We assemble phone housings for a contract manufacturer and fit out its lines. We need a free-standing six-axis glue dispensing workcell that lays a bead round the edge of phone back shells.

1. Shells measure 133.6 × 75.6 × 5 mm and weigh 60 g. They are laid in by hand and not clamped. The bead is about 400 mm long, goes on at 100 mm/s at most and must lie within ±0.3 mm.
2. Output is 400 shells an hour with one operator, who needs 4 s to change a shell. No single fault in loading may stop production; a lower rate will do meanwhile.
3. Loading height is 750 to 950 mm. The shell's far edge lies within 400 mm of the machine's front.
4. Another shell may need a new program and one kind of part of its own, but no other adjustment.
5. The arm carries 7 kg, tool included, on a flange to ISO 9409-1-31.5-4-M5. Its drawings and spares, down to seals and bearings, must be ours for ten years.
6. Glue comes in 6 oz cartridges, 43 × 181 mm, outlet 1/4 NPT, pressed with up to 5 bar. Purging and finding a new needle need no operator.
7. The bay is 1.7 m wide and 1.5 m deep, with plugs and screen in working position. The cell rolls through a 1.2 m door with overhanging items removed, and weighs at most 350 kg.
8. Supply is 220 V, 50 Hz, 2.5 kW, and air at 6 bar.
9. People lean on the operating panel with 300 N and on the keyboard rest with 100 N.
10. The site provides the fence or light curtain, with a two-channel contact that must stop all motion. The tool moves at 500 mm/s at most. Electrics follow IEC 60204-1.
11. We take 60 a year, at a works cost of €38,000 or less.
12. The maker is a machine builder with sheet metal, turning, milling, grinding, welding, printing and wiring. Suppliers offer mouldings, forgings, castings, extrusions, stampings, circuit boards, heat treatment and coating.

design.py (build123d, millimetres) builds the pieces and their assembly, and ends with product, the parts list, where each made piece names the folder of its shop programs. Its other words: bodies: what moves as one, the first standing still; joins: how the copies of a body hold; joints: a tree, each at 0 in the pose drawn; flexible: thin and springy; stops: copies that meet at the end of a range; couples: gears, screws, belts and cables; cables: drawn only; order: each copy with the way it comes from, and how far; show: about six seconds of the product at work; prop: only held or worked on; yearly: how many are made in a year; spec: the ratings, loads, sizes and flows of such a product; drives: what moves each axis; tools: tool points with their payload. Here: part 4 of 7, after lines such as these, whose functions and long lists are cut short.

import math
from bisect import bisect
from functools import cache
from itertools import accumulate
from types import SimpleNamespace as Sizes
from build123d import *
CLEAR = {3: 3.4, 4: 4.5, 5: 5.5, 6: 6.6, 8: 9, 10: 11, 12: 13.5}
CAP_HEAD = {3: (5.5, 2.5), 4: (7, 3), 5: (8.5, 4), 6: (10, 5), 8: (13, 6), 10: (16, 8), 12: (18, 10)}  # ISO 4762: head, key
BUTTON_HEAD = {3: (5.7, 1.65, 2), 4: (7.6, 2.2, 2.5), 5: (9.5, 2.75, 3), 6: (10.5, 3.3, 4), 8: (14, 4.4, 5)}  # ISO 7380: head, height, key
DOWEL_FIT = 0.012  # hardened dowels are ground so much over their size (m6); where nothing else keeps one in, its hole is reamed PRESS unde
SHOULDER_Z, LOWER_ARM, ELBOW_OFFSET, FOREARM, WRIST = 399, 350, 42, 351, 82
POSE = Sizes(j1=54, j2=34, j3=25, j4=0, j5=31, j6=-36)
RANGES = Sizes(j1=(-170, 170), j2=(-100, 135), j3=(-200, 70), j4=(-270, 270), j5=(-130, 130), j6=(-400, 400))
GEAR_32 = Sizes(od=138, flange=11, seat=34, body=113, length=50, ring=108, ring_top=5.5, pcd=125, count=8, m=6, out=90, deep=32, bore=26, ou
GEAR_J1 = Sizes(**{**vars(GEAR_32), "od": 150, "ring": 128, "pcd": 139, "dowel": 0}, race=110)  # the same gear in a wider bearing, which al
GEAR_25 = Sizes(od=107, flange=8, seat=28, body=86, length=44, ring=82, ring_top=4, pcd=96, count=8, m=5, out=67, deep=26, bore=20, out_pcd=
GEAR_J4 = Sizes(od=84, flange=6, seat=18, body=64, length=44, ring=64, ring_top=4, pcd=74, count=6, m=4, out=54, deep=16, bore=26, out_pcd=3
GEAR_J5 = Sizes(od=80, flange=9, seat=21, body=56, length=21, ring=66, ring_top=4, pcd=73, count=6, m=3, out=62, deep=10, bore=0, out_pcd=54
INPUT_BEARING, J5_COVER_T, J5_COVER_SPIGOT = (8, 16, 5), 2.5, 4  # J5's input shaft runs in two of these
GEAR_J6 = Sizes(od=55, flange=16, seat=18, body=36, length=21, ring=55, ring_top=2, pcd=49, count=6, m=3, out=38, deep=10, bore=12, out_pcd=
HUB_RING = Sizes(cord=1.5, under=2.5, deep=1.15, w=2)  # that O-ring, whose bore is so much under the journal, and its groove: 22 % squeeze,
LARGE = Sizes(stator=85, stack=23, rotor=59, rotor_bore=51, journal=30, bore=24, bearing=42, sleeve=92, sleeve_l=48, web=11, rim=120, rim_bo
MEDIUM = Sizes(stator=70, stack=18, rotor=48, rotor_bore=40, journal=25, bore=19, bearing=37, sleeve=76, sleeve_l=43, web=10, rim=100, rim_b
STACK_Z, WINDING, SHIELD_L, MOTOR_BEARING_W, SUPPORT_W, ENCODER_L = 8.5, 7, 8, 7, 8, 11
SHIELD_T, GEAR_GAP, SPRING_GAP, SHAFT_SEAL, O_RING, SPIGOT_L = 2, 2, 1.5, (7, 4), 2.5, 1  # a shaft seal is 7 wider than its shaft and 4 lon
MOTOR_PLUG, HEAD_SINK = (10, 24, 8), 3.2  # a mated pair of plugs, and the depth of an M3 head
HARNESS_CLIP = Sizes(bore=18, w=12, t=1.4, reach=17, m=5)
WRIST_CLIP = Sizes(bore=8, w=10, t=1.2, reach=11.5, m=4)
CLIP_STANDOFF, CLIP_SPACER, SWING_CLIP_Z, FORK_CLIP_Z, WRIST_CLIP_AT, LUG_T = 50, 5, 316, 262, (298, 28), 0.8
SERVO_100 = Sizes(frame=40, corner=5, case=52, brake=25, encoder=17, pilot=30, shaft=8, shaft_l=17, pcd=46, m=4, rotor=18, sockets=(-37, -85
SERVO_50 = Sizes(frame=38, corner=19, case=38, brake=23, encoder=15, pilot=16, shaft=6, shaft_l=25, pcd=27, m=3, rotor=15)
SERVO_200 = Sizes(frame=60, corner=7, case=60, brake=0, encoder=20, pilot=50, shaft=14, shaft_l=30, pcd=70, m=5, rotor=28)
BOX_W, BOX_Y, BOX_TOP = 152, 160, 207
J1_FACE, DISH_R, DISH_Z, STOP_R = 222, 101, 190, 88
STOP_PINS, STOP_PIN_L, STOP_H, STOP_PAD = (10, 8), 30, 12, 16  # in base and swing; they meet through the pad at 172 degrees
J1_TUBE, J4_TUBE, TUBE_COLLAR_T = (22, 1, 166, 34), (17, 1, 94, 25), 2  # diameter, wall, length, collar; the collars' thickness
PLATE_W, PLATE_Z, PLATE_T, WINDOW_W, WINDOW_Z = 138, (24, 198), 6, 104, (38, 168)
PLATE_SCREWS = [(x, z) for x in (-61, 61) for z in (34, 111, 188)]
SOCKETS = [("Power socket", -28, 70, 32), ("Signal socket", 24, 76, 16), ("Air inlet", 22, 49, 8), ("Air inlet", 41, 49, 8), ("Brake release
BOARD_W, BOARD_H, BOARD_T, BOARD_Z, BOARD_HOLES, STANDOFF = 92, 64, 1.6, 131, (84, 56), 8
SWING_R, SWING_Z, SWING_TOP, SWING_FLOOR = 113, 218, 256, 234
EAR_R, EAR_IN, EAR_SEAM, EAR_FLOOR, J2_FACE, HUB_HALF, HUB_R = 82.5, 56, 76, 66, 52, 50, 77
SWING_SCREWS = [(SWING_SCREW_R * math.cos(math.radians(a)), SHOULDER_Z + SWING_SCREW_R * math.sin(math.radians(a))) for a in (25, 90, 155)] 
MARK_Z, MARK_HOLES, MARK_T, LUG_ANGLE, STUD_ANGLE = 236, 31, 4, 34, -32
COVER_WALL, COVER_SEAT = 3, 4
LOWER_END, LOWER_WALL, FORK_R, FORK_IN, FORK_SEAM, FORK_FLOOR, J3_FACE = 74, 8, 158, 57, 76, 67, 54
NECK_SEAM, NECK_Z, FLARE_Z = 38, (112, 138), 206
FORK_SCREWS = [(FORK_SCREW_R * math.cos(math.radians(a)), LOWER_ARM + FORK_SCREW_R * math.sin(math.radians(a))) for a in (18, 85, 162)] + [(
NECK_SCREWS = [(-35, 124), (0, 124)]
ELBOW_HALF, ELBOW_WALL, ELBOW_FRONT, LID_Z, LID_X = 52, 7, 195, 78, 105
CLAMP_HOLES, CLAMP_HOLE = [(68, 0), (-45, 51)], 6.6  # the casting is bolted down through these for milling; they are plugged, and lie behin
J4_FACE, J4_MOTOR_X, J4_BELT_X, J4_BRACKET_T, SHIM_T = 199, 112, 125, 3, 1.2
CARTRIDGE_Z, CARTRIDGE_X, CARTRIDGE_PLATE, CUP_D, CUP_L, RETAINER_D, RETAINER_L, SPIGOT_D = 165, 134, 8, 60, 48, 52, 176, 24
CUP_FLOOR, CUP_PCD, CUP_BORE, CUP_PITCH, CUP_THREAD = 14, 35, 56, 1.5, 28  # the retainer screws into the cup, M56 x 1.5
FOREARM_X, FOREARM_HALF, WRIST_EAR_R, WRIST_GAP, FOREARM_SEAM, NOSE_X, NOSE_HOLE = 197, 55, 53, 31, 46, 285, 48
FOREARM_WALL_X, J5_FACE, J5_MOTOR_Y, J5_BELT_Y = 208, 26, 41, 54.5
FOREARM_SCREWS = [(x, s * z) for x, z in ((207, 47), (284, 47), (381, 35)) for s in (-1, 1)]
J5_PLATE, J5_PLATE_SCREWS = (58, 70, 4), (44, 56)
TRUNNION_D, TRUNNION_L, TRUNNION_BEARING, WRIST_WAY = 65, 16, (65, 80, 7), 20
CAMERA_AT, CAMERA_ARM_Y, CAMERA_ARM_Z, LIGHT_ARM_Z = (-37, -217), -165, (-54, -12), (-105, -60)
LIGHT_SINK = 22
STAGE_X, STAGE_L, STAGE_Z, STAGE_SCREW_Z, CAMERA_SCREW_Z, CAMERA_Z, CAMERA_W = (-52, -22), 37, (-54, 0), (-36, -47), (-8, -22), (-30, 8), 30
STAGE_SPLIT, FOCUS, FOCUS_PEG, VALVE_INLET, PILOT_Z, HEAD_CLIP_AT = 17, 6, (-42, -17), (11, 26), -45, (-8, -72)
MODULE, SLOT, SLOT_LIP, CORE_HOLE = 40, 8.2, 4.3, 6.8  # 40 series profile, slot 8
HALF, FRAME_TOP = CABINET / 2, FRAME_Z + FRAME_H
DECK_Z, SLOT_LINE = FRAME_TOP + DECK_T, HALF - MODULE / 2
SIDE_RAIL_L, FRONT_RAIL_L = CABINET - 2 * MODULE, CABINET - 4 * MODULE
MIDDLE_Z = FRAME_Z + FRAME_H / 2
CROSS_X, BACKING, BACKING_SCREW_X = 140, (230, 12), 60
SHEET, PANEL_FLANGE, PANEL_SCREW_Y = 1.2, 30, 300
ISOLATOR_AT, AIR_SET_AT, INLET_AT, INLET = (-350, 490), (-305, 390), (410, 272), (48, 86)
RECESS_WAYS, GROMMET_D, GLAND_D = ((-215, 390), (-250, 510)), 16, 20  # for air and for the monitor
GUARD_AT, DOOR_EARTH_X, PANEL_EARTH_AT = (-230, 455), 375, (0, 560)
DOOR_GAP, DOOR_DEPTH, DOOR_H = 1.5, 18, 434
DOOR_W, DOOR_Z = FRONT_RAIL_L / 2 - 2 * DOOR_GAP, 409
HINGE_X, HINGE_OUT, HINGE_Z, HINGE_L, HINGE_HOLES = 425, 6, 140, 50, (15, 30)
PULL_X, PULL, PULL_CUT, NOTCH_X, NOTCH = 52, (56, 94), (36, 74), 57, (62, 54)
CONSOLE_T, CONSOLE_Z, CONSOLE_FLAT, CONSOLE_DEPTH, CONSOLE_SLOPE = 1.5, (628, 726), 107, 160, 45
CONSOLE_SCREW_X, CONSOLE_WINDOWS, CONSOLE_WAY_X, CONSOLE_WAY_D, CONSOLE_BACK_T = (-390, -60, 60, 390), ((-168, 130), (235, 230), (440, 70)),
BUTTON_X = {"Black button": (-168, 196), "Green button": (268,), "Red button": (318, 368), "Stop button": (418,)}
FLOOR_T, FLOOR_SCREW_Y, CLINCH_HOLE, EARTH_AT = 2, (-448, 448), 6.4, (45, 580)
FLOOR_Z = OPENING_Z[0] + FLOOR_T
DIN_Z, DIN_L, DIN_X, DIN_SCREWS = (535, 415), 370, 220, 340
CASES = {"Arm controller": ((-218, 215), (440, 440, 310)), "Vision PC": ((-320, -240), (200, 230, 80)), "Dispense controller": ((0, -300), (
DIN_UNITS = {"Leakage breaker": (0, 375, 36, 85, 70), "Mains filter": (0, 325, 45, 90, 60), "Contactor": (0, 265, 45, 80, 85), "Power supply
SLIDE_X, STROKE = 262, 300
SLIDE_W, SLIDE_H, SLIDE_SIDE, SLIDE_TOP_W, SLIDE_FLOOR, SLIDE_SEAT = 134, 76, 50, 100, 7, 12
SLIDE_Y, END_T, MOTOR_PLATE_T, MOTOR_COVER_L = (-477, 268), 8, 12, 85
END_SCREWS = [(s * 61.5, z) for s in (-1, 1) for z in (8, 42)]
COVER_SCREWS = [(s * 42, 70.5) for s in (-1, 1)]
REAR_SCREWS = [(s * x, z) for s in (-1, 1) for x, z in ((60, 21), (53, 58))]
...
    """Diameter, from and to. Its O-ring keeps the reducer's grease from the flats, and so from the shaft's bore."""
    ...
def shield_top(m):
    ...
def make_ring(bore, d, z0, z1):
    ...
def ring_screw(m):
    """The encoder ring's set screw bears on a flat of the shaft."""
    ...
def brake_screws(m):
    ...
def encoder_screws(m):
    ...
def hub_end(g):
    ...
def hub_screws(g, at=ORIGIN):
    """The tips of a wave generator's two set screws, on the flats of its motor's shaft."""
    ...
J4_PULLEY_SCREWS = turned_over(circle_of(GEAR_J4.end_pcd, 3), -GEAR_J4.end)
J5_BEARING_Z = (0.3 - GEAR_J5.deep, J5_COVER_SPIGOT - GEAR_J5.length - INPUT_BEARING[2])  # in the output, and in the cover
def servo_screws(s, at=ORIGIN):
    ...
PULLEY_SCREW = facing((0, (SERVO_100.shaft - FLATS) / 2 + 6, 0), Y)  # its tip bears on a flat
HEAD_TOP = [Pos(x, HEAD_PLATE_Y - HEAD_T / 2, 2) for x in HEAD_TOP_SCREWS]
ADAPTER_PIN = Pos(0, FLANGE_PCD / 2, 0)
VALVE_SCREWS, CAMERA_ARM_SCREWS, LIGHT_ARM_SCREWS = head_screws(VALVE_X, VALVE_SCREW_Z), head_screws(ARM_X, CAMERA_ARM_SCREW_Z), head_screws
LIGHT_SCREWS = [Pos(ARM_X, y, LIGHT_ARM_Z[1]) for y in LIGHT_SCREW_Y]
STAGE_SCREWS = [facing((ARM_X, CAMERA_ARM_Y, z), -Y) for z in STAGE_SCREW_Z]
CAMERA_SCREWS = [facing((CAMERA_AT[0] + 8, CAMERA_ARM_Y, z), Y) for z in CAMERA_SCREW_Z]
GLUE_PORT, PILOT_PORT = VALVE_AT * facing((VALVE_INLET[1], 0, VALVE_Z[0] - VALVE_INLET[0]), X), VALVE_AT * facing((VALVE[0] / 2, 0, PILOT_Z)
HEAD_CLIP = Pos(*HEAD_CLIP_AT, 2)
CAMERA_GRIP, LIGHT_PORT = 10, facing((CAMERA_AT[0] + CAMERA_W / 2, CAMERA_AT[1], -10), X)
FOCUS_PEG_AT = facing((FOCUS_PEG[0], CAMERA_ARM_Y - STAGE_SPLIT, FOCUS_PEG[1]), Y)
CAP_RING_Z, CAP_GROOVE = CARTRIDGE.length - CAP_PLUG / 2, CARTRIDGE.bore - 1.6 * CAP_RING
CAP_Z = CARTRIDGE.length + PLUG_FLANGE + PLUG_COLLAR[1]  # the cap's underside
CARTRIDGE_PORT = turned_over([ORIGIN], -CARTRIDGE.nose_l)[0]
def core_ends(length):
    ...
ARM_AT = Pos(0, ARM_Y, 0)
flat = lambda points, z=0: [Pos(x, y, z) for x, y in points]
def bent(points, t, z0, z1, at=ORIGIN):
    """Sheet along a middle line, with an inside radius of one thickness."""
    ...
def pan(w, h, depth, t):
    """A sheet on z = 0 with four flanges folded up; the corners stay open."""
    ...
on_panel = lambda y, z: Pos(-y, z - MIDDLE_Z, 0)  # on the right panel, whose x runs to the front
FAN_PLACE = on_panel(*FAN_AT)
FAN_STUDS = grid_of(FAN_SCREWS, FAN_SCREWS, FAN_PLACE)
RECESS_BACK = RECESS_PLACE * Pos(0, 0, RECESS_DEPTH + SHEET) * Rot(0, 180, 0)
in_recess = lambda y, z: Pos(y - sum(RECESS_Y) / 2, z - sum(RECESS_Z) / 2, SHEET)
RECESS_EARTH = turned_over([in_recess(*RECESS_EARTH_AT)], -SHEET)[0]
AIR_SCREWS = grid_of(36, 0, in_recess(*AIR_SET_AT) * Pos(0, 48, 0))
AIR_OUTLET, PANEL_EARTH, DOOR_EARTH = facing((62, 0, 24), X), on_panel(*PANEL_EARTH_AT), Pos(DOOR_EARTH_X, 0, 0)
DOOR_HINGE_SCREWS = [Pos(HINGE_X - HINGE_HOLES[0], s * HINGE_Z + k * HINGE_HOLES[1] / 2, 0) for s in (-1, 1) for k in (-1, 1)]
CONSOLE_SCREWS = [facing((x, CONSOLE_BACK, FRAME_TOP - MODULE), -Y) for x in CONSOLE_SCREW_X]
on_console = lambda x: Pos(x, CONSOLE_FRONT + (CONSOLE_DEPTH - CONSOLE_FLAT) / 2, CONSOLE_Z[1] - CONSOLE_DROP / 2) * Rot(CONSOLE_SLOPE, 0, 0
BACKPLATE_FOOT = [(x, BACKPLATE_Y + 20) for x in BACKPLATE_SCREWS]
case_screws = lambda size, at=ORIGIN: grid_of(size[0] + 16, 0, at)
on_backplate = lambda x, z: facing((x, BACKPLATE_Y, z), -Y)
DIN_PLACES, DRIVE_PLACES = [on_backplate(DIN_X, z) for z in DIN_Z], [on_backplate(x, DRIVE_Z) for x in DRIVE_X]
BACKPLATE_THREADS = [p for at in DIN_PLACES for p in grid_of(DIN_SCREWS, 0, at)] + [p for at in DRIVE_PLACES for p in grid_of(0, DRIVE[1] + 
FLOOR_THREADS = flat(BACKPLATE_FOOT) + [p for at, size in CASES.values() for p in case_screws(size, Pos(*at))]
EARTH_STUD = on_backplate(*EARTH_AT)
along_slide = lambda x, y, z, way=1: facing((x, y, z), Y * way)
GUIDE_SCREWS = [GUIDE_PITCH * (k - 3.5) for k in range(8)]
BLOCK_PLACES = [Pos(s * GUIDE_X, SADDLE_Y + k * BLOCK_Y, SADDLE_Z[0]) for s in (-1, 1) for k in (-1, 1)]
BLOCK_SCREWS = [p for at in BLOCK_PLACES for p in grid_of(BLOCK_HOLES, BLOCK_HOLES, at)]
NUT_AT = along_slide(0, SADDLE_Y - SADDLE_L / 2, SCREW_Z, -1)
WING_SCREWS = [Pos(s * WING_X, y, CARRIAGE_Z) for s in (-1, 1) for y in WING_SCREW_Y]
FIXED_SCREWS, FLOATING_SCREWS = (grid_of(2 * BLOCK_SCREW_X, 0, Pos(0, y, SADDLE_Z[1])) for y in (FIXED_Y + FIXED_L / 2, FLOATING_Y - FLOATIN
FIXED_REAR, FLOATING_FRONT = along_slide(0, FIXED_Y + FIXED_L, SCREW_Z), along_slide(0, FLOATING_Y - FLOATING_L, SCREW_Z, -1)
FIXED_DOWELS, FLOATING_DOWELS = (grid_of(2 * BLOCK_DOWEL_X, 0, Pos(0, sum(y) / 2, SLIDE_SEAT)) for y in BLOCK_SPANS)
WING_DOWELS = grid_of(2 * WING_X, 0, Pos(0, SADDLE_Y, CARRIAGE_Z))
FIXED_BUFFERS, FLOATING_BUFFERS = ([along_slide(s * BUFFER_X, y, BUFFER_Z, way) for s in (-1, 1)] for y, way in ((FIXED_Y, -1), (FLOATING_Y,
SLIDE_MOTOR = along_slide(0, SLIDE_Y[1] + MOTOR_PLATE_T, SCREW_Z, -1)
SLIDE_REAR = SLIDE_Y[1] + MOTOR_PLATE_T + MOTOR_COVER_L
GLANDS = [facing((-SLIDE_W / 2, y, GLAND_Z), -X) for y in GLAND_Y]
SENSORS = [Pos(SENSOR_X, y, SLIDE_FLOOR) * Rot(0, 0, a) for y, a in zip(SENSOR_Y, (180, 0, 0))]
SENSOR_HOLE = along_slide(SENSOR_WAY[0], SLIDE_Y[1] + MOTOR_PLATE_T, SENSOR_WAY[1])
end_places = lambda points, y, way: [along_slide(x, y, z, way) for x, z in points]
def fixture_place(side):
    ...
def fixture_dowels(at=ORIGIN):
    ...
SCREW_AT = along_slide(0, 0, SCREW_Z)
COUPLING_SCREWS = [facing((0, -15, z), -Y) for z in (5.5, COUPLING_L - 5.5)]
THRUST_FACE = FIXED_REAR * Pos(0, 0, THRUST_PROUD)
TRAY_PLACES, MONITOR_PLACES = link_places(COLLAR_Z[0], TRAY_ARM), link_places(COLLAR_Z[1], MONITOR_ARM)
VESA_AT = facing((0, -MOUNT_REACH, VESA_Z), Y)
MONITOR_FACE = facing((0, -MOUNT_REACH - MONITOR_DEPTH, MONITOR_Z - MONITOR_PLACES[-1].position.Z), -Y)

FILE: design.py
def make_tray():
    hub = Pos(TRAY_PLACES[-1].position.X - TRAY_AT[0], TRAY_PLACES[-1].position.Y - TRAY_AT[1], 0)
    with BuildPart() as tray:
        pan(*TRAY, TRAY_LIP, TRAY_T)
        rod(CLEAR[4], 0, TRAY_T, grid_of(*TRAY_SCREWS, hub), CUT)
        rod(18, 0, TRAY_T, hub, CUT)
    return tray.part


def make_monitor_mount():
    # The monitor only swivels on it; the head's tilt joint is left out
    t = MOUNT_T
    with BuildPart() as mount:
        bent([(22, t / 2), (t / 2 - MOUNT_REACH, t / 2), (t / 2 - MOUNT_REACH, VESA_Z + VESA / 2 + 10)], t, -VESA / 2 - 10, VESA / 2 + 10, END_VIEW)
        rod(PIVOT_BUSH[1], 0, t, mode=CUT)
        rod(CLEAR[4], 0, t, grid_of(VESA, VESA, VESA_AT), CUT)  # VESA 75
    return mount.part


def make_monitor_case():
    (w, h), (across, high, step) = MONITOR, MONITOR_BACK
    with BuildPart() as case:
        slab(w, h, 3, -24, 0, MONITOR_FACE)
        with BuildSketch(Plane(MONITOR_FACE).offset(-24)):
            Rectangle(w - 16, h - 16)
        with BuildSketch(Plane(MONITOR_FACE).offset(step - MONITOR_DEPTH)):
            Rectangle(w - 130, h - 110)
        loft()
        slab(across, high, 6, -MONITOR_DEPTH, step - MONITOR_DEPTH, MONITOR_FACE)
        slab(w - 32, h - 36, 1, -5, 0, MONITOR_FACE, CUT)
        holes(grid_of(VESA, VESA, VESA_AT), 4, 9)
    return case.part


def make_monitor_screen():
    with BuildPart() as screen:
        slab(MONITOR[0] - 34.4, MONITOR[1] - 38.4, 1, -5, -3, MONITOR_FACE)
    return screen.part


def make_keyboard():
    w, d = KEYBOARD
    columns, rows, pitch = KEYS
    with BuildPart() as keyboard:
        slab(w, d, 6, 3, 14)
        rod(12, 0, 3, grid_of(w - 24, d - 24))
        with Locations((0, 0, 16)):
            with GridLocations(pitch, pitch, columns, rows):
                Box(pitch - 4, pitch - 4, 4)
    return keyboard.part


def make_mouse():
    with BuildPart() as mouse:
        for z, size in ((0, 0.94), (10, 1), (22, 0.86), (31, 0.55), (34, 0.2)):
            with BuildSketch(Plane.XY.offset(z)):
                Ellipse(32 * size, 54 * size)
        loft()
        block(1, (4, 60), (16, 40), CUT)  # the seams of the two buttons
        block(70, (4, 5), (20, 40), CUT)
        rod(20, -3, 3, facing((0, 25, 23), X))  # wheel
    return mouse.part


# ================================================================ standard parts
def key_socket(key, top, depth):
    hexagon(key, top - depth, top, CUT)


def make_cap_screw(m, length):
    head, key = CAP_HEAD[m]
    with BuildPart() as screw:
        lathe([(0, -length), (0.8 * m, -length), (m, 0.1 * m - length), (m, 0), (head, 0), (head, m), (0, m)])
        key_socket(key, m, 0.55 * m)
    return screw.part


def make_button_screw(m, length):
    head, high, key = BUTTON_HEAD[m]
    with BuildPart() as screw:
        lathe([(0, -length), (0.8 * m, -length), (m, 0.1 * m - length), (m, 0), (head, 0), (head, 0.15 * high), (0.88 * head, 0.45 * high), (1.25 * key, high), (0, high)])
        key_socket(key, high, 0.6 * high)
    return screw.part


def make_sunk_screw(m, length):
    with BuildPart() as screw:
        lathe([(0, -length), (0.8 * m, -length), (m, 0.1 * m - length), (m, -0.62 * m), (2.24 * m, 0), (0, 0)])
        key_socket(BUTTON_HEAD[m][2], 0, 0.4 * m)
    return screw.part


def make_set_screw(m, length):
    with BuildPart() as screw:
        lathe([(0, -length), (0.8 * m, -length), (m, 0.1 * m - length), (m, 0), (0, 0)])
        key_socket(m / 2, 0, 0.45 * m)
    return screw.part


def make_nut(m, across, high):
    with BuildPart() as nut:
        hexagon(across, 0, high)
        rod(m, 0, high, mode=CUT)
    return nut.part


def make_pin(d, length):
    with BuildPart() as pin:
        rod(d, 0, length)
        chamfer(pin.edges().filter_by(GeomType.CIRCLE), 0.1 * d)
    return pin.part


def make_pull_pin(d, length, m, thread, fit=DOWEL_FIT):
    """A hardened dowel with a thread in its top, as ISO 8735."""
    with BuildPart() as pin:
        rod(d + fit, 0, length)
        chamfer(pin.edges().filter_by(GeomType.CIRCLE), 0.08 * d)
        holes([Pos(0, 0, length)], m, thread)
    return pin.part


def make_disc_spring():
    bore, d, t, high = DISC_SPRING
    with BuildPart() as spring:
        lathe([(bore, high - t), (d, 0), (d, t), (bore, high)])
    return spring.part


def make_slot_nut():
    """Hammer nut M6, on the profile's face; it lies across the slot along x."""
    with BuildPart() as nut:
        slab(15.5, 7.9, 2, -SLOT_LIP - 4.5, -SLOT_LIP)
        rod(7.9, -SLOT_LIP, -1.3)
        rod(6, -9, 0, mode=CUT)
    return nut.part


def make_clinch_nut(m, shank, d, high):
    with BuildPart() as nut:
        lathe([(m, -0.9), (shank, -0.9), (shank, 0), (d, 0), (d, high), (m, high)])
    return nut.part


def make_earth_lug():
    with BuildPart() as lug:
        rod(8, 0, LUG_T)
        block(4, (0, 8), (0, LUG_T))
        rod(4.3, 0, LUG_T, mode=CUT)
        rod(5, 7, 16, facing((0, 0, 2.6), Y))
    return lug.part


def make_clinch_stud(m, length):
    with BuildPart() as stud:
        lathe([(0, 0), (m, 0), (m, length - 0.1 * m), (0.8 * m, length), (0, length)])
    return stud.part


def make_standoff(m, across, length):
    with BuildPart() as standoff:
        hexagon(across, 0, length)
        rod(m, -m - 2, 0)
        rod(m, length - 2 * m, length, mode=CUT)
    return standoff.part


def make_push_plug(d, depth, head, high):
    """A soft plug with a domed head; its skirt grips in a hole of d."""
    skirt, bore = d + 0.08, d - 2.5
    with BuildPart() as plug:
        with BuildSketch(Plane.XZ):
            with BuildLine():
                Polyline((0, high), (0, 0.4 * high), (bore / 2, 0.2 * high), (bore / 2, -depth), (skirt / 2 - 0.5, -depth), (skirt / 2, 1 - depth), (skirt / 2, 0), (head / 2, 0), (head / 2, 0.2 * high), (0.44 * head, 0.7 * high))
                TangentArc((0, high), (0.44 * head, 0.7 * high), tangent=(1, 0))
            make_face()
        revolve(axis=Axis.Z)
    return plug.part


def make_hole_plug(d, wall):
    """Two fingers snap behind the wall."""
    skirt, bore = d - 0.2, d - 2.6
    with BuildPart() as plug:
        lathe([(bore, 0), (skirt, 0), (skirt, -wall), (d + 1, -wall), (skirt - 0.6, -wall - 3.5), (bore, -wall - 3.5)])
        block(2 * d, 8, 40, KEEP)
        for side in (-1, 1):
            add(make_ring(bore, skirt, -4, 0) & Pos(0, side * (5.5 + d / 2)) * Box(d, d, 10, mode=Mode.PRIVATE))
        rod(d + 3, 0, 1.5)
    return plug.part


def make_cable_bush(hole, length, wall, flange):
    with BuildPart() as bush:
        d, bore = hole - 0.06, hole - 2 * wall
        lathe([(bore, 1), (flange, 1), (flange, 0), (d, 0), (d, -length), (bore, -length)])
    return bush.part


def make_grommet():
    with BuildPart() as grommet:
        d = GROMMET_D
        lathe([(d - 4, 2), (d + 2, 2), (d + 5, 0), (d, 0), (d, -SHEET), (d + 5, -SHEET), (d + 2, -SHEET - 2), (d - 4, -SHEET - 2)])
    return grommet.part


def make_cable_clip(clip):
    """A P-clip about its screw."""
    loop = facing(clip_loop(clip, ORIGIN), Y)
    with BuildPart() as strap:
        rod(clip.bore + 2 * clip.t, -clip.w / 2, clip.w / 2, loop)
        block((-clip.w / 2, clip.reach - 2), clip.w, (0, 2 * clip.t))
        rod(clip.bore, -clip.w / 2, clip.w / 2, loop, CUT)
        rod(clip.m + 0.3, 0, 2 * clip.t, mode=CUT)
    return strap.part


def make_pivot_bush(grip):
    bore, d, flange, t = PIVOT_BUSH
    with BuildPart() as bush:
        lathe([(bore + 0.05, 0), (d + 0.04, 0), (d + 0.04, grip), (flange, grip), (flange, grip + t), (bore + 0.05, grip + t)])
    return bush.part


def make_swing_seal():
    """Face seal, drawn free: its lip is bent down by the swing's underside, and its rim grips in the base."""
    bore, d, high = SEAL_J1[0], SEAL_J1[1] + 0.3, SEAL_J1[2] + SEAL_SQUEEZE
    with BuildPart() as seal:
        lathe([(2 * DISH_R - 3, 0), (d, 0), (d, high - 2), (d - 2, high - 2), (bore + 3, high), (bore, high), (2 * DISH_R - 3, high - 2.5)])
    return seal.part


def make_race(size, inner, balls=0.3):
    """One ring of a ball bearing of (bore, outside, width)."""
    # The balls are a ridge on the inner ring, in the outer ring's groove
    bore, d, w = size
    split, ridge = bore + 0.32 * (d - bore) + 0.3 * (not inner), balls * (d - bore)
    back = bore if inner else d
    with BuildPart() as ring:
        lathe([(back, 0), (split, 0), (split, 0.3 * w), (split + ridge, w / 2), (split, 0.7 * w), (split, w), (back, w)])
    return ring.part


# ================================================================ places and order of assembly
# Every screw that ends in a metal thread goes in with medium thread locker: on the arm, the head, the shuttles and the stand, and in the cabinet that they shake.
PLACES, BODIES, JOINS, JOINTS, COUPLES, STOPS = {}, {"frame": []}, [], [], [], []
numbers = lambda vector: [round(v, 4) + 0 for v in vector]
way_of = lambda place, way=Z: numbers((place * Pos(way)).position - place.position)


class Bench:
    """Pieces that are put together in one frame; it notes each copy's place, its body and its step."""

    def __init__(self, name, frame=ORIGIN, body="frame"):
        self.name, self.frame, self.body, self.steps = name, frame, body, []

    def copy(self, piece, place=ORIGIN, body=None):
        PLACES.setdefault(piece, []).append(self.frame * place)
        name = f"{piece}-{len(PLACES[piece])}"
        BODIES.setdefault(body or self.body, []).append(name)
        return name

    def step(self, names, way, travel, **words):
        """way is a direction, or a list of straight moves from the place outward."""
        moves = {"path": [way_of(self.frame, move) for move in way]} if isinstance(way, list) else {"from": way_of(self.frame, way), "travel": travel}
        self.steps.append({"put": names, **({} if "in_place" in words else moves), **words})
        return names

    def put(self, piece, places=ORIGIN, way=Z, travel=300, body=None, **words):
        names = self.step([self.copy(piece, p, body) for p in (places if isinstance(places, list) else [places])], way, travel, **words)
        return names if isinstance(places, list) else names[0]

    def unit(self, parts, place=ORIGIN, way=Z, travel=300):
        """The parts of one bought unit, each a name or (name, body)."""
        parts = [(p, None) if isinstance(p, str) else p for p in parts]
        return self.step([self.copy(piece, place, body) for piece, body in parts], way, travel)

    def screw(self, piece, places, grip=0, travel=70, body=None, then=()):
        """Pieces that come in along their own z; then: the rest of their way out."""
        names = []
        for way in {tuple(way_of(p)): 0 for p in places}:
            names += self.put(piece, raised([p for p in places if tuple(way_of(p)) == way], grip), [Vector(way) * travel, *then] if then else Vector(way), travel, body)
        return names

    def slot_nuts(self, places, across=0):
        for place in places:
            at = self.frame * place
            self.put("Slot nut", place * Rot(0, 0, across), Vector(way_of(place)), 20, turn={"at": numbers(at.position), "axis": way_of(at), "angle": 90})

    def take(self, other, way=Z, travel=400):
        self.steps.append({"group": other.name, "steps": other.steps})
        self.step(["@" + other.name], way, travel)

    def bearing(self, name, place, way, inner, outer, travel=120):
        return self.unit([(name + " inner ring", inner), (name + " outer ring", outer)], place, way, travel)


def join(kind, first, *others):
    JOINS.extend([first, other, kind] for other in others)


def joint(name, on, moves, place, way=Z, kind="hinge", **words):
    JOINTS.append({"name": name, "type": kind, "on": on, "moves": moves, "at": numbers(place.position), "axis": way_of(place, way), **words})


def axis(name, on, moves, place, way):
    # The bare arm runs through these ranges. In the cell the controller keeps it off the deck, ends J3 at -120 for the cartridge, whose air coupler would meet the lower arm at -128, and J5 at -98 unless J6 turns the head clear
    joint(name, on, moves, place, way, range=[end - getattr(POSE, name) for end in getattr(RANGES, name)])


BASE = ARM_AT * Pos(0, 0, DECK_Z)
SWING = BASE * Rot(0, 0, POSE.j1 - 90)
LOWER = SWING * AT_J2 * Rot(0, POSE.j2, 0)
ELBOW = LOWER * AT_J3 * Rot(0, POSE.j3, 0)
FORE = ELBOW * AT_J4 * Rot(POSE.j4, 0, 0)
TILT = FORE * AT_J5 * Rot(0, POSE.j5, 0)
FLANGE = TILT * J6_GEAR * Rot(0, 0, POSE.j6) * Pos(0, 0, FLANGE_L)
HEAD = FLANGE * Rot(180, 0, 0) * Rot(0, 0, -90)
DRIVEN_BY = {}


def plug_pair(bench, places, travel=30):
    bench.screw("Plug pair", places, travel=travel)
    bench.screw("Screw M3x10", places, MOTOR_PLUG[2] - HEAD_SINK, travel)


def built_motor(name, size, m, frame, link, fork=None):
    """A hollow-shaft servo motor with brake and encoder. The tail's bearing is clamped, and takes the wave generator's thrust both ways, 270 N at most; the other slides in the shield, and a wave washer preloads it.
    fork: the body in whose far ear the housing's rim runs; that bearing is pressed on first, with a medium retaining compound that keeps it from walking off."""
    inner, end = frame * Pos(0, 0, m.sunk), Pos(0, 0, m.sleeve_l)
    rotor, motor, lid = Bench(name + " rotor", inner, name + " rotor"), Bench(name + " motor", frame, link), Bench(name + " shield", inner * end, link)
    shaft = rotor.put(size + " rotor shaft")
    magnets = rotor.put(size + " rotor", travel=90)
    sliding = rotor.bearing(size + " motor bearing", Pos(0, 0, m.sleeve_l - SHIELD_L), Z, rotor.body, link)[0]
    join("press", lid.put(size + " motor shield"), lid.put(size + " shaft seal", Pos(0, 0, shield_top(m) - SHAFT_SEAL[1]), travel=20))
    housing = motor.put(size + " motor housing")
    if fork:
        ring = motor.bearing(size + " support bearing", Pos(0, 0, -m.rim_l), -Z, link, fork, 60)[0]
        join("press", ring, housing)
        join("glue", ring, housing)
    join("glue", housing, motor.put(size + " window liner", way=-Z, travel=40))
    plug_pair(motor, [motor_plug(m)])
    earth(motor, motor_earth(m))
    motor.frame = inner
    stator = motor.put(size + " stator", travel=80)
    motor.take(rotor, Z, 130)
    motor.put(size + " bearing shim", Pos(0, 0, fixed_bearing(m)[1]), -Z, 50)
    fixed = motor.bearing(size + " motor bearing", Pos(0, 0, fixed_bearing(m)[0]), -Z, rotor.body, link)[0]
    join("snap", shaft, motor.put(size + " circlip", Pos(0, 0, circlip_groove(m)[1]), -Z, 50, rotor.body))
    motor.put(size + " wave washer", end * Pos(0, 0, MOTOR_BEARING_W - SHIELD_L), travel=60)
    motor.take(lid, Z, 60)
    motor.screw("Set screw M3x6", shield_screws(m, m.sleeve_l), travel=20)
    motor.put(size + " O-ring", end * Pos(0, 0, SHIELD_T + GEAR_GAP / 2), travel=40)
    motor.put(size + " hub O-ring", Pos(0, 0, hub_groove(m)[1] + HUB_RING.w / 2), body=rotor.body, in_place="opened")
    motor.unit([size + " brake", (size + " brake disc", rotor.body)], way=-Z, travel=60)
    motor.screw(f"Screw M{m.brake_m}x{m.brake_l + 2 * m.brake_m}", brake_screws(m), m.brake_l)
    motor.unit([size + " encoder", (size + " encoder ring", rotor.body)], way=-Z, travel=40)
    motor.screw("Screw M3x12", encoder_screws(m), ENCODER_L - HEAD_SINK)
    motor.screw("Set screw M3x4", [ring_screw(m)], travel=20, body=rotor.body)
    join("glue", housing, stator)
    join("glue", shaft, magnets)
    join("press", shaft, fixed, sliding)
    joint(name + " rotor", link, rotor.body, frame)
    DRIVEN_BY[name] = [stator, magnets]
    return motor


def housed_motor(bench, name, kind, place, body, way, brake=True):
    parts = bench.unit([kind + " stator", (kind + " rotor", body), *[kind + " brake"] * brake, kind + " encoder"], place, way)
    DRIVEN_BY[name] = parts[:2]


def wave_on_shaft(motor, name, kind, g, frame):
    """A wave generator is screwed fast on its motor's shaft at the bench, and goes in and out with the motor; the thread locker seals its set screws. frame: its reducer's."""
    motor.frame, rotor, (m, length) = frame, name + " rotor", g.set_screw
    parts = [motor.copy(kind + " wave generator", ORIGIN, rotor)]
    if g is GEAR_J1:
        parts.append(motor.copy(kind + " seal", Pos(0, 0, hub_end(g) - SHAFT_SEAL[1]), rotor))
    motor.step(parts, Z, 40)
    motor.screw(f"Set screw M{m}x{length}", hub_screws(g), length, 20, rotor)
    return parts[0]


def reducer(bench, name, kind, place, way, output, turned, ratio, wave=None):
    """Puts a strain wave unit; its output lies as the link that it is screwed to. wave: its wave generator, if that is fitted apart."""
    parts = [bench.copy(kind + " housing", place), bench.copy(kind + " output", place * Rot(0, 0, turned), output)]
    if not wave:
        parts.append(wave := bench.copy(kind + " wave generator", place, name + " rotor"))
    bench.step(parts, way, 120)
    COUPLES.append({"follows": name + " rotor", "drive": name, "ratio": ratio, "between": [wave, parts[1]], "unit": True})
    return parts[1]


def pulley_on(bench, piece, place, body):
    pulley = bench.screw(piece, [place], travel=30, body=body)[0]
    bench.screw("Set screw M3x6", [place * PULLEY_SCREW], body=body)
    return pulley


def earth(bench, place):
    bench.screw("Earth lug", [place], travel=30)
    bench.screw("Screw M4x8", [place], LUG_T, 30)


def earth_stud(bench, sheet, place, t, way, travel):
    """A stud pressed through a sheet, with its lug and nut on the face at place."""
    join("press", sheet, bench.put("Clinch stud", place * Pos(0, 0, -t), way, travel))
    bench.screw("Earth lug", [place])
    bench.screw("Nut M4", [place], LUG_T)


def harness_clip(bench, place):
    bench.screw("Spacer", [place], travel=30)
    bench.screw("Harness clip", [place], CLIP_SPACER, 30)
    bench.screw("Screw M5x16", [place], CLIP_SPACER + 2 * HARNESS_CLIP.t, 30)


def lined_tube(bench, name, place, length, travel):
    """A cable tube with a bush in each end."""
    tube = Bench(name + " tube", bench.frame * place, bench.body)
    steel = tube.put(name + " cable tube")
    join("glue", steel, *tube.screw(name + " tube bush", [ORIGIN, *turned_over([ORIGIN], -length)], travel=20))
    bench.take(tube, Vector(way_of(place)), travel)
    return steel


def belt_stage(bench, name, piece, place, driver, driven):
    belt = bench.put(piece, place, in_place="threaded")  # an endless belt, laid over its pulleys while the motor is loose
    COUPLES.append({"follows": name + " motor", "drive": name + " rotor", "between": [driver, driven], "belt": belt})

def build_arm():
    arm = Bench("arm", BASE)
    stay = lambda frame, body: (setattr(arm, "frame", frame), setattr(arm, "body", body))

    # J1
    base = arm.put("Base")
    motor = built_motor("j1", "Large", LARGE, BASE * J1_MOTOR, "frame")
    wave = wave_on_shaft(motor, "j1", "J1 reducer", GEAR_J1, BASE * J1_GEAR)
    arm.take(motor, -Z, 220)
    arm.screw("Screw M5x20", motor_screws(LARGE, J1_MOTOR), LARGE.web, 150)
    arm.screw("Clip standoff", [J1_MOTOR * CLIP_FOOT], travel=150)
    arm.screw("Harness clip", [BASE_CLIP])
    arm.screw("Screw M5x10", [BASE_CLIP], 2 * HARNESS_CLIP.t)
    reducer(arm, "j1", "J1 reducer", J1_GEAR, Z, "swing", POSE.j1 - 90, -100, wave)
    arm.screw("Screw M6x20", gear_flange(GEAR_J1, J1_GEAR), GEAR_J1.flange)
    pin = arm.screw("Base stop pin", [BASE_STOP], STOP_H - STOP_PIN_L)[0]
    join("press", pin, base, *arm.screw("Stop pad", [BASE_STOP]))
    join("press", base, arm.put("Swing seal", Pos(0, 0, SWING_Z - SEAL_J1[2]), travel=40))
    plate = Bench("connector plate", BASE)
    plate.put("Connector plate")
    for piece, x, z, thread in SOCKETS:
        plate.screw(piece, on_side([(x, z)], BOX_Y + PLATE_T))
    plate.screw("Socket nut", turned_over(on_side([SOCKETS[0][1:3]], BOX_Y)))
    plate.screw("Standoff", BOARD_SCREWS, -STANDOFF)
    plate.put("Measuring board", BOARD_AT, -Y, 40)
    plate.screw("Screw M3x6", BOARD_SCREWS, BOARD_T)
    arm.take(plate, Y, 100)
    arm.screw("Screw M4x12", on_side(PLATE_SCREWS, BOX_Y), PLATE_T)
    swing = Bench("swing", SWING, "swing")
    casting = swing.put("Swing")
    join("press", casting, *swing.screw("Swing stop pin", [SWING_STOP], STOP_H - STOP_PIN_L))
    swing.put("Mark plate", MARK_PLATE_AT, -Y, 30)
    swing.screw("Button screw M5x10", grid_of(MARK_HOLES, 0, MARK_PLATE_AT), MARK_T)
    swing.screw("Zero lug", [LUG_AT])
    swing.screw("Washer M6", [LUG_AT], 10.4)
    swing.screw("Screw M6x20", [LUG_AT], 12)
    swing.screw("Screw M6x8", [STUD_AT])
    harness_clip(swing, SWING_CLIP)
    earth(swing, SWING_EARTH)
    arm.take(swing, Z, 100)
    stay(SWING, "swing")
    arm.screw("Screw M8x25", gear_output(GEAR_J1, J1_GEAR), SWING_FLOOR - J1_FACE, 280)
    join("glue", casting, lined_tube(arm, "J1", Pos(0, 0, SWING_FLOOR + TUBE_COLLAR_T), J1_TUBE[2], 420))  # a mandrel centres each tube while its glue sets
    arm.put("Harness duct", way=[4 * Z, 170 * X])
    arm.screw("Screw M4x12", DUCT_SCREWS, 5.6, 250)
    axis("j1", "frame", "swing", SWING, Z)

    # J2 and J3: the hub slides into the fork with its reducer, and the motor follows through the far ear
    lower, elbow = Bench("lower arm", LOWER, "lower arm"), Bench("elbow", ELBOW, "elbow")
    lower.put("Lower arm")
    housing = elbow.put("Elbow housing")
    harness_clip(lower, FORK_CLIP)
    join("press", housing, *elbow.screw("Clamp hole plug", on_side(CLAMP_HOLES, ELBOW_HALF) + on_side(CLAMP_HOLES, -ELBOW_HALF), travel=20))
    for name, link, fork, centre, size, kind, g, gear, m, seat_at, flange_screw, grip in (
        ("j2", lower, (SWING, "swing"), AT_J2, "Large", "Reducer 32", GEAR_32, J2_GEAR, LARGE, J2_MOTOR, "Screw M6x20", EAR_FLOOR - J2_FACE),
        ("j3", elbow, (LOWER, "lower arm"), AT_J3, "Medium", "Reducer 25", GEAR_25, J3_GEAR, MEDIUM, J3_MOTOR, "Screw M5x16", FORK_FLOOR - J3_FACE - 1),
    ):
        motor = built_motor(name, size, m, link.frame * seat_at, link.body, fork[1])
        wave = wave_on_shaft(motor, name, kind, g, link.frame * gear)
        output = reducer(link, name, kind, gear, Y, fork[1], -getattr(POSE, name), 100, wave)
        link.screw(flange_screw, gear_flange(g, gear), g.flange)
        stay(*fork)
        arm.take(link, Z, 260)
        join("glue", output, *arm.screw(f"Dowel {g.dowel}x20", gear_dowels(g, centre * gear), -8))  # slid in by hand with a weak retaining compound; a screw in its thread draws it out again
        arm.screw(f"Screw M{g.out_m}x25", gear_output(g, centre * gear), grip)
        stay(link.frame, link.body)
        arm.take(motor, -Y, 160)
        arm.screw(f"Screw M{m.m}x20", motor_screws(m, seat_at), m.web)
        axis(name, fork[1], link.body, link.frame, Y)

    # J4
    gear = Bench("j4 reducer", ELBOW * AT_J4 * J4_GEAR, "elbow")
    reducer(gear, "j4", "J4 reducer", ORIGIN, Z, "forearm", POSE.j4, -50)
    driven = gear.put("J4 pulley", Pos(0, 0, J4_BELT_X - J4_FACE), -Z, 50, "j4 rotor")
    gear.screw("Screw M3x30", J4_PULLEY_SCREWS, J4_FACE - GEAR_J4.end - J4_BELT_X + 2, body="j4 rotor")
    arm.take(gear, X, 120)
    arm.screw("Screw M4x12", gear_flange(GEAR_J4, AT_J4 * J4_GEAR), GEAR_J4.flange)
    motor = Bench("j4 motor", ELBOW, "elbow")
    motor.put("J4 motor bracket")
    housed_motor(motor, "j4", "Servo 100", J4_MOTOR, "j4 motor", -X)
    motor.screw("Button screw M4x10", servo_screws(SERVO_100, J4_MOTOR), J4_BRACKET_T)
    driver = pulley_on(motor, "Motor pulley", J4_MOTOR * Pos(0, 0, J4_BELT_X - J4_MOTOR_X), "j4 motor")
    arm.put("J4 shim", [Pos((a.position + b.position) / 2) for a, b in zip(J4_BRACKET_PLACES, J4_BRACKET_PLACES[2:])], travel=60)
    arm.take(motor, [-45 * X, 120 * Z])
    arm.screw("Screw M4x10", J4_BRACKET_PLACES, SHIM_T + J4_BRACKET_T)
    belt_stage(arm, "j4", "J4 belt", Plane((J4_BELT_X, 0, ELBOW_OFFSET), x_dir=Z, z_dir=Y).location, driver, driven)
    joint("j4 rotor", "elbow", "j4 rotor", gear.frame)
    joint("j4 motor", "elbow", "j4 motor", ELBOW * J4_MOTOR)
    stay(FORE, "forearm")
    forearm = arm.put("Forearm", way=X, travel=60)
    arm.screw("Screw M4x16", gear_output(GEAR_J4, J4_GEAR), FOREARM_WALL_X - J4_FACE, 220)
    join("glue", forearm, lined_tube(arm, "J4", facing((FOREARM_WALL_X + TUBE_COLLAR_T, 0, 0), X), J4_TUBE[2], 300))
    join("snap", forearm, arm.put("Nose plug", facing((NOSE_X, 0, 0), X), X, 140))
    arm.screw("Wrist clip", [FOREARM_CLIP], travel=30)
    arm.screw("Screw M4x10", [FOREARM_CLIP], 2 * WRIST_CLIP.t)
    earth(arm, FOREARM_EARTH)
    plug_pair(arm, FOREARM_PLUGS)
    arm.screw("User socket", USER_PLACES[:1])
    arm.screw("Air outlet", USER_PLACES[1:])
    axis("j4", "elbow", "forearm", FORE, X)

    # J5
    stay(TILT, "wrist")
    wrist = arm.put("Wrist body", way=X, travel=150)
    stay(FORE, "forearm")
    gear = AT_J5 * J5_GEAR
    shaft, (inner, outer) = Bench("j5 input", FORE * gear, "j5 rotor"), (Pos(0, 0, z) for z in J5_BEARING_Z)
    wave = shaft.step([shaft.copy("J5 reducer wave generator"), shaft.copy("J5 reducer bearing inner ring", inner), shaft.copy("J5 reducer bearing outer ring", inner, "wrist")], Z, 30)[0]
    join("press", wave, shaft.bearing("Input bearing", outer, -Z, "j5 rotor", "forearm", 30)[0])
    reducer(arm, "j5", "J5 reducer", gear, Y, "wrist", -POSE.j5, 80, wave)
    arm.take(shaft, Y, 50)
    arm.put("J5 input cover", gear * Pos(0, 0, -GEAR_J5.length), Y, 30)
    arm.screw("Screw M3x20", turned_over(gear_flange(GEAR_J5, gear)), J5_COVER_T)
    driven = pulley_on(arm, "J5 pulley", turned_over([gear], J5_FACE - J5_BELT_Y)[0], "j5 rotor")
    motor = Bench("j5 motor", FORE * J5_MOTOR, "forearm")
    motor.put("J5 motor plate")
    housed_motor(motor, "j5", "Servo 100", Rot(0, 0, -90), "j5 motor", -Z)
    motor.screw("Button screw M4x10", servo_screws(SERVO_100), J5_PLATE[2])
    driver = pulley_on(motor, "J5 pulley", Pos(0, 0, J5_BELT_Y - J5_MOTOR_Y) * Rot(0, 0, -90), "j5 motor")
    arm.take(motor, Y, 130)
    arm.screw("Screw M4x10", J5_PLATE_PLACES, J5_PLATE[2])
    belt_stage(arm, "j5", "J5 belt", Pos(FOREARM, J5_BELT_Y, 0) * Rot(0, 180, 0), driver, driven)
    joint("j5 rotor", "forearm", "j5 rotor", FORE * gear)
    joint("j5 motor", "forearm", "j5 motor", FORE * J5_MOTOR, -Z)
    stay(TILT, "wrist")
    trunnion = Bench("trunnion", TILT * TRUNNION_AT, "wrist")
    hub, ring = trunnion.put("Trunnion"), trunnion.bearing("Wrist bearing", Pos(0, 0, TRUNNION_L - TRUNNION_BEARING[2]), Z, "wrist", "forearm", 40)[0]
    join("press", hub, ring)
    join("glue", hub, ring)  # a medium retaining compound keeps the bearing from walking off
    arm.take(trunnion, -Y, 50)
    arm.screw("Screw M3x60", WRIST_SCREWS, 3, 90)
    axis("j5", "forearm", "wrist", TILT, Y)

    # J6
    motor = Bench("j6 motor", TILT * J6_MOTOR, "wrist")
    motor.put("J6 adapter")
    housed_motor(motor, "j6", "Servo 50", ORIGIN, "j6 rotor", -Z)
    motor.screw("Screw M3x10", servo_screws(SERVO_50), J6_ADAPTER_L - GEAR_J6.length + GEAR_J6.seat - 3.8)
    wave = wave_on_shaft(motor, "j6", "J6 reducer", GEAR_J6, TILT * J6_GEAR)
    arm.take(motor, X, 110)
    reducer(arm, "j6", "J6 reducer", J6_GEAR, X, "flange", POSE.j6, -80, wave)
    arm.screw("Screw M3x30", gear_flange(GEAR_J6, J6_GEAR), GEAR_J6.flange)
    joint("j6 rotor", "wrist", "j6 rotor", TILT * J6_GEAR)
    stay(FLANGE, "flange")
    arm.put("Tool flange", travel=30)
    arm.screw("Screw M4x10", FLANGE_SCREWS, -5)
    axis("j6", "wrist", "flange", FLANGE, Z)

    # Covers
    for side, name in ((1, "Left arm cover"), (-1, "Right arm cover")):
        stay(SWING, "swing")
        arm.put("Swing cover", Rot(0, 0, 90 - 90 * side), Y * side, 80)
        arm.screw("Screw M4x12", on_side(SWING_SCREWS, side * EAR_SEAM), COVER_SEAT)
        stay(LOWER, "lower arm")
        arm.put(name, ORIGIN, Y * side, 90)
        arm.screw("Screw M4x12", on_side(FORK_SCREWS, side * FORK_SEAM) + on_side(NECK_SCREWS, side * NECK_SEAM), COVER_SEAT, 90)
        stay(FORE, "forearm")
        arm.put("Forearm cover", Rot(90 - 90 * side, 0, 0), Y * side, 60)
        arm.screw("Screw M3x10", on_side(FOREARM_SCREWS, side * FOREARM_SEAM), COVER_SEAT)
    stay(ELBOW, "elbow")
    arm.put("Elbow cover", travel=90)
    arm.screw("Screw M4x12", LID_PLACES, COVER_SEAT, 90)

    # Cartridge: its retainer unscrews from the cup for reloading. Plug and coupler swivel in it, so the cartridge rises without turning, and neither hose winds up
    arm.put("Cartridge bracket", travel=60)
    arm.screw("Screw M5x16", PAD_PLACES, 7)
    arm.put("Cartridge cup", CARTRIDGE_AT, -X, 30)
    arm.screw("Screw M4x16", [CARTRIDGE_AT * p for p in CUP_SCREWS], CARTRIDGE_PLATE)
    cartridge = Bench("cartridge", ELBOW * CARTRIDGE_AT * Pos(0, 0, CUP_FLOOR), "cartridge")
    cartridge.unit([("Retainer", "retainer"), "Retainer plug", "Air coupler"])
    cartridge.put("Retainer O-ring", Pos(0, 0, CAP_RING_Z), in_place="opened")
    cartridge.put("Cartridge", way=-Z, travel=200)
    cartridge.screw("Cartridge fitting", [CARTRIDGE_PORT], travel=30)
    arm.take(cartridge, -X, 80)
    joint("cartridge", "elbow", "retainer", cartridge.frame, kind="screw", pitch=CUP_PITCH, range=[0, 360 * (CUP_THREAD - 4) / CUP_PITCH], comes_out=True)
    joint("plug swivel", "retainer", "cartridge", cartridge.frame * Pos(0, 0, CAP_Z))
    return arm


def build_head():
    head, camera = Bench("head", HEAD, "flange"), Bench("camera", HEAD, "flange")
    adapter = head.put("Tool adapter")
    join("press", adapter, head.put("Dowel 5x14", ADAPTER_PIN * Pos(0, 0, -7), travel=30))
    head.put("Head plate", way=-Z, travel=40)
    head.screw("Screw M4x16", HEAD_TOP, -4.5)
    head.unit(["Valve body", "Valve knob", "Valve nozzle"], way=-Y, travel=60)
    head.screw("Glue fitting", [GLUE_PORT], travel=20)
    head.screw("Pilot fitting", [PILOT_PORT], travel=20)
    head.screw("Harness clip", [HEAD_CLIP], travel=30)
    head.screw("Screw M5x12", [HEAD_CLIP], 2 * HARNESS_CLIP.t, 30)
    head.put("Light arm", way=-Y, travel=60)
    head.put("Ring light", way=-Y, travel=120)
    head.screw("Screw M4x30", LIGHT_SCREWS, -LIGHT_SINK, 120)
    camera.put("Camera arm")
    stage, slide = camera.unit(["Focus stage", ("Focus slide", "camera")], way=-Y, travel=30)
    camera.screw("Screw M4x16", STAGE_SCREWS, 8)
    camera.body = "camera"
    camera.put("Camera", way=-Y, travel=40)
    camera.screw("Screw M3x16", CAMERA_SCREWS, CAMERA_GRIP - STAGE_L)
    camera.put("Lens", Pos(*CAMERA_AT, CAMERA_Z[0] - 13), -Z, 30)
    head.take(camera, -Y, 160)
    head.screw("Screw M4x16", VALVE_SCREWS + LIGHT_ARM_SCREWS + CAMERA_ARM_SCREWS)
    joint("focus", "flange", "camera", HEAD * Pos(FOCUS_PEG_AT.position), Z, "slide", range=[-FOCUS, FOCUS], holds_by=[stage, slide])
    STOPS.extend({"joint": "focus", "at": end, "between": [slide, stage]} for end in (-FOCUS, FOCUS))
    return head


def rail(name, piece, place, length):
    """A rail with its end screws, whose heads slide into the slots of its neighbours."""
    bench = Bench(name)
    bench.put(piece, place)
    bench.screw("Button screw M8x20", [place * p for p in core_ends(length)], SLOT_LIP, 40)
    return bench


def build_rails(cell, level, z, front):
    across = lambda y: facing((-FRONT_RAIL_L / 2, y, z), X, Z)
    along = lambda x: facing((x, -SIDE_RAIL_L / 2, z), Y, Z)
    ladder = Bench(level + " ladder")
    for side in (-1, 1):
        cell.take(rail(f"{level} side rail {side}", "Side rail", along(side * SLOT_LINE), SIDE_RAIL_L), Z, FRAME_TOP + 60 - z)
    bars = [(ladder.put(piece, across(y)), y) for piece, y in ((front, -SLOT_LINE), ("Front rail", SLOT_LINE))]
    for side in (-1, 1):
        ladder.take(rail(f"{level} cross rail {side}", "Side rail", along(side * CROSS_X), SIDE_RAIL_L), X * side, 340)
    if front == "Console rail":
        join("glue", bars[0][0], ladder.put("Cable bush", facing((CONSOLE_WAY_X, MODULE - HALF, z), Y), Y, 60))
    ladder.screw("Button screw M8x20", [across(y) * p for bar, y in bars for p in core_ends(FRONT_RAIL_L)], SLOT_LIP, 40)
    cell.take(ladder, Z, FRAME_TOP + 60 - z)


def build_electrics():
    shelf = Bench("electrics")
    floor = shelf.put("Floor", Pos(0, 0, FLOOR_Z))
    join("press", floor, *shelf.screw("Clinch nut M5", turned_over(FLOOR_THREADS, FLOOR_Z - FLOOR_T)))
    plate = shelf.put("Backplate", travel=30)
    join("press", plate, *shelf.screw("Clinch nut M5", turned_over(BACKPLATE_THREADS, -FLOOR_T)), shelf.put("Clinch stud", EARTH_STUD * Pos(0, 0, -FLOOR_T), Y, 20))
    shelf.screw("Earth lug", [EARTH_STUD])
    shelf.screw("Nut M4", [EARTH_STUD], LUG_T)
    shelf.screw("Screw M5x8", flat(BACKPLATE_FOOT, FLOOR_Z), FLOOR_T)
    rails = shelf.put("DIN rail", DIN_PLACES, -Y, 30)
    shelf.screw("Button screw M5x8", BACKPLATE_THREADS[:4], 1)
    for name, (row, x, *size) in DIN_UNITS.items():
        join("clamp", rails[row], shelf.put(name, on_backplate(x, DIN_Z[row]), -Y, 30))
    shelf.put("Servo drive", DRIVE_PLACES, -Y, 30)
    shelf.screw("Screw M5x8", BACKPLATE_THREADS[4:], 2, 200)
    for name, (at, size) in CASES.items():
        shelf.put(name, Pos(*at, FLOOR_Z), travel=450)
        shelf.screw("Screw M5x8", case_screws(size, Pos(*at, FLOOR_Z)), 2, 450)
    return shelf


def panel_at(side):
    return facing((side * HALF, 0, MIDDLE_Z), -X * side, -Y * side)


def build_panel(side):
    panel = Bench(f"panel {side}", panel_at(side))
    sheet, studs = panel.put("Right panel" if side > 0 else "Left panel"), FAN_STUDS
    join("press", sheet, *panel.put("Clinch stud", studs, -Z, 20))
    if side > 0:
        recess, bond = panel.put("Recess", RECESS_BACK, travel=40), RECESS_BACK * RECESS_EARTH
        join("weld", sheet, recess)
        earth_stud(panel, recess, bond, SHEET, -Z, 90)
        join("snap", recess, panel.put("Grommet", RECESS_BACK * in_recess(*RECESS_WAYS[0]), Z, 20))
        for piece, nut, at in (("Cable gland", "Gland nut", RECESS_WAYS[1]), ("Guard socket", "Guard socket nut", GUARD_AT)):
            panel.screw(piece, [RECESS_BACK * in_recess(*at)], travel=90)
            panel.screw(nut, turned_over([RECESS_BACK * in_recess(*at)], -SHEET))
        join("snap", sheet, panel.put("Mains inlet", on_panel(*INLET_AT), -Z, 50))
        switch, air = RECESS_BACK * in_recess(*ISOLATOR_AT), [RECESS_BACK * p for p in AIR_SCREWS]
        panel.unit(["Isolator", "Isolator knob"], switch, -Z, 130)
        panel.screw("Ring nut", turned_over([switch], -SHEET))
        panel.put("Air set", RECESS_BACK * in_recess(*AIR_SET_AT), -Z, 90)
        panel.screw("Screw M5x10", air, 2, 90)
        panel.screw("Nut M5", turned_over(air, -SHEET))
        panel.screw("Y fitting", [RECESS_BACK * in_recess(*AIR_SET_AT) * AIR_OUTLET], travel=10, then=[-90 * Z])
    else:
        earth_stud(panel, sheet, PANEL_EARTH * Pos(0, 0, SHEET), SHEET, -Z, 20)
    panel.put("Fan", FAN_PLACE * Pos(0, 0, SHEET), travel=40)
    panel.screw("Nut M4", studs, SHEET + 4)
    return panel

def build_shuttle(cell, side):
    name = "left" if side < 0 else "right"
    slide = Bench(name + " slide", Pos(side * SLIDE_X, 0, DECK_Z))
    moving, turning = name + " shuttle", name + " screw"
    slide.steps = cell.steps  # each slide is built in place on the deck
    base = slide.put("Slide base", travel=40)
    slide.screw("Screw M6x20", flat(SLIDE_BOLTS, SLIDE_FLOOR))
    join("press", base, *slide.screw("Dowel 4x14", FIXED_DOWELS + FLOATING_DOWELS, -8), *slide.screw("Dowel 4x14", end_places(PLATE_DOWELS, SLIDE_Y[1], 1), -7))
    slide.put("Limit sensor", SENSORS, travel=60)
    slide.screw("Screw M3x10", SENSORS, 5)
    for s in (-1, 1):
        at = Pos(s * GUIDE_X, GUIDE_Y, SLIDE_SEAT)
        slide.put("Guide rail", at, travel=60)
        slide.screw("Screw M4x20", [at * Pos(0, y, 9.7) for y in GUIDE_SCREWS])
    for at in BLOCK_PLACES:
        slide.put("Guide block", at, Y, 260, moving)
    drive = Bench(name + " ball screw", slide.frame)
    saddle = drive.put("Saddle", body=moving)
    screw, nut = drive.step([drive.copy("Ball screw", SCREW_AT, turning), drive.copy("Ball nut", NUT_AT, moving)], -Y, 260)
    drive.screw("Screw M5x20", circle_of(NUT_PCD, DIAGONALS, NUT_AT), NUT_FLANGE[2], body=moving)
    ends = {}
    for piece, buffers, way, bearing, seats in (("Fixed block", FIXED_BUFFERS, Y, "Thrust bearing", [THRUST_FACE * Pos(0, 0, -k * THRUST_BEARING[2]) for k in (2, 1)]), ("Floating block", FLOATING_BUFFERS, -Y, "End bearing", [FLOATING_FRONT * Pos(0, 0, -8)])):
        holder = Bench(f"{name} {piece}", slide.frame)
        body = holder.put(piece)
        ends[piece] = holder.screw("Buffer", buffers)[0]
        drive.take(holder, way, 100)
        for place in seats:
            inner, outer = drive.bearing(bearing, place, way, turning, "frame")
            join("press", screw, inner)
            if piece == "Fixed block":
                join("press", body, outer)
    drive.screw("Lock nut", [THRUST_FACE], body=turning)
    drive.put("Bearing retainer", THRUST_FACE, Y, 60)
    drive.screw("Screw M4x20", grid_of(RETAINER_HOLES, 0, THRUST_FACE), RETAINER_T)
    coupling = SCREW_AT * Pos(0, 0, COUPLING_Y)
    drive.put("Coupling", coupling, Y, 40, turning)
    drive.screw("Set screw M4x10", [coupling * COUPLING_SCREWS[0]], -1, body=turning)
    slide.take(drive, Z, 80)
    slide.screw("Screw M4x16", BLOCK_SCREWS, SADDLE_Z[1] - SADDLE_Z[0] - 9, body=moving)
    slide.screw("Screw M5x40", FIXED_SCREWS + FLOATING_SCREWS, -18)
    motor = Bench(name + " motor", slide.frame)
    join("glue", motor.put("Slide motor plate"), *motor.screw("Large bush", [SENSOR_HOLE]))
    housed_motor(motor, moving, "Servo 200", SLIDE_MOTOR, turning, Y, brake=False)
    motor.screw("Screw M5x12", servo_screws(SERVO_200, SLIDE_MOTOR), MOTOR_PLATE_T - 5.5)
    slide.take(motor, Y, 60)
    slide.screw("Set screw M4x8", [coupling * COUPLING_SCREWS[1]], -1, body=turning)
    slide.put("Front plate", Pos(0, SLIDE_Y[0] - END_T, 0), -Y, 30)
    slide.put("Slide cover", travel=40)
    slide.screw("Screw M4x12", end_places(END_SCREWS + COVER_SCREWS, SLIDE_Y[0], -1), END_T - 4.5)
    slide.screw("Screw M4x16", end_places(END_SCREWS + COVER_SCREWS, SLIDE_Y[1], 1), MOTOR_PLATE_T - 4.5, 130)
    slide.put("Motor cover", way=Y, travel=110)
    rear = slide.put("Rear plate", Pos(0, SLIDE_REAR + END_T, 0) * Rot(0, 0, 180), Y, 30)
    slide.screw("Screw M4x100", end_places(REAR_SCREWS, SLIDE_REAR, 1), END_T - 4.5, 140)
    join("snap", rear, slide.put("Rear plug", along_slide(0, SLIDE_REAR + END_T, 24), Y, 30))
    for piece, at in zip(("Motor plug", "Encoder plug"), GLANDS):
        slide.screw(piece, [at], travel=20)
    slide.body, at = moving, fixture_place(side)
    carriage = Bench(name + " carriage", slide.frame, moving)
    join("press", carriage.put("Carriage plate"), *carriage.screw("Dowel 6x16", fixture_dowels(at) + turned_over(WING_DOWELS), -9))
    slide.take(carriage, Z, 30)
    slide.screw("Screw M6x16", WING_SCREWS, CARRIAGE[2] - 6.5)
    fixture = slide.put("Fixture", at, travel=30)
    slide.screw("Screw M5x20", grid_of(*FIXTURE_SCREWS, at), FIXTURE[2] - 10)
    join("rests", slide.put("Workpiece", at * Pos(0, 0, FIXTURE[2] - FIXTURE_POCKET[2]), travel=30), fixture)
    joint(moving, "frame", moving, slide.frame * Pos(0, SADDLE_Y, SCREW_Z), -Y, "slide", range=[-OVERRUN, STROKE + OVERRUN])
    joint(turning, "frame", turning, slide.frame * SCREW_AT)
    COUPLES.append({"follows": turning, "drive": moving, "ratio": 360 / SCREW_LEAD, "between": [screw, nut], "unit": True})
    STOPS.extend({"joint": moving, "at": end, "between": [saddle, ends[piece]]} for end, piece in ((-OVERRUN, "Fixed block"), (STROKE + OVERRUN, "Floating block")))


def build_console():
    console = Bench("console")
    back = console.put("Console back")
    join("press", back, *console.screw("Clinch nut M6", CONSOLE_SCREWS, CONSOLE_BACK_T))
    ends = [console.put("Console end", Pos(s * (HALF - CONSOLE_T / 2), 0, 0), X * s, 30) for s in (-1, 1)]
    hood = console.put("Console hood", travel=60)
    join("weld", back, hood, *ends)
    join("weld", hood, *ends)
    for name, row in BUTTON_X.items():
        for at in map(on_console, row):
            out = Vector(way_of(at))
            console.unit(["Stop button body" if name == "Stop button" else "Button body", name], at, out, 60)
            aside = min((x - at.position.X for x, w in CONSOLE_WINDOWS), key=abs)
            console.put("Ring nut", turned_over([at], -CONSOLE_T)[0], [-42 * out, *[aside * X] * bool(aside), 140 * Y])
    return console


def door_at(end, side):
    return f"{'front' if end < 0 else 'rear'} {'left' if side < 0 else 'right'} door", facing((0, end * HALF, DOOR_Z), -Y * end, X * side)


def build_door(cell, end, side, catch):
    name, frame = door_at(end, side)
    door = Bench(name, frame, name)
    notched = end > 0 and side > 0
    sheet = door.put("Notched door" if notched else "Door")
    if notched:
        join("clamp", sheet, door.put("Edge trim", Pos(NOTCH_X, DOOR_H / 2, 0), in_place="opened"))  # pushed onto the edge from the roll
    earth_stud(door, sheet, DOOR_EARTH * Pos(0, 0, SHEET), SHEET, -Z, 20)
    join("snap", sheet, door.put("Door pull", Pos(PULL_X, 0, 0), -Z, 30))
    hinges = [Pos(HINGE_X, s * HINGE_Z, -HINGE_OUT) for s in (-1, 1)]
    for at in hinges:
        leaves = door.unit([("Frame leaf", "frame"), "Door leaf"], at, -Z, 30)
    door.screw("Sunk screw M6x16", turned_over(DOOR_HINGE_SCREWS), HINGE_OUT)
    door.screw("Nut M6", DOOR_HINGE_SCREWS, SHEET)
    on_post = [door.frame * p * Pos(2 * HINGE_HOLES[0], 0, 0) for p in turned_over(DOOR_HINGE_SCREWS)]
    cell.slot_nuts(on_post)
    cell.take(door, Y * end, 60)
    cell.screw("Sunk screw M6x16", on_post, HINGE_OUT)
    joint(name, "frame", name, door.frame * hinges[0], -Y, range=[0, 180], holds_by=[catch, sheet])
    STOPS.extend([{"joint": name, "at": 0, "between": [sheet, catch]}, {"joint": name, "at": 180, "between": leaves[::-1]}])
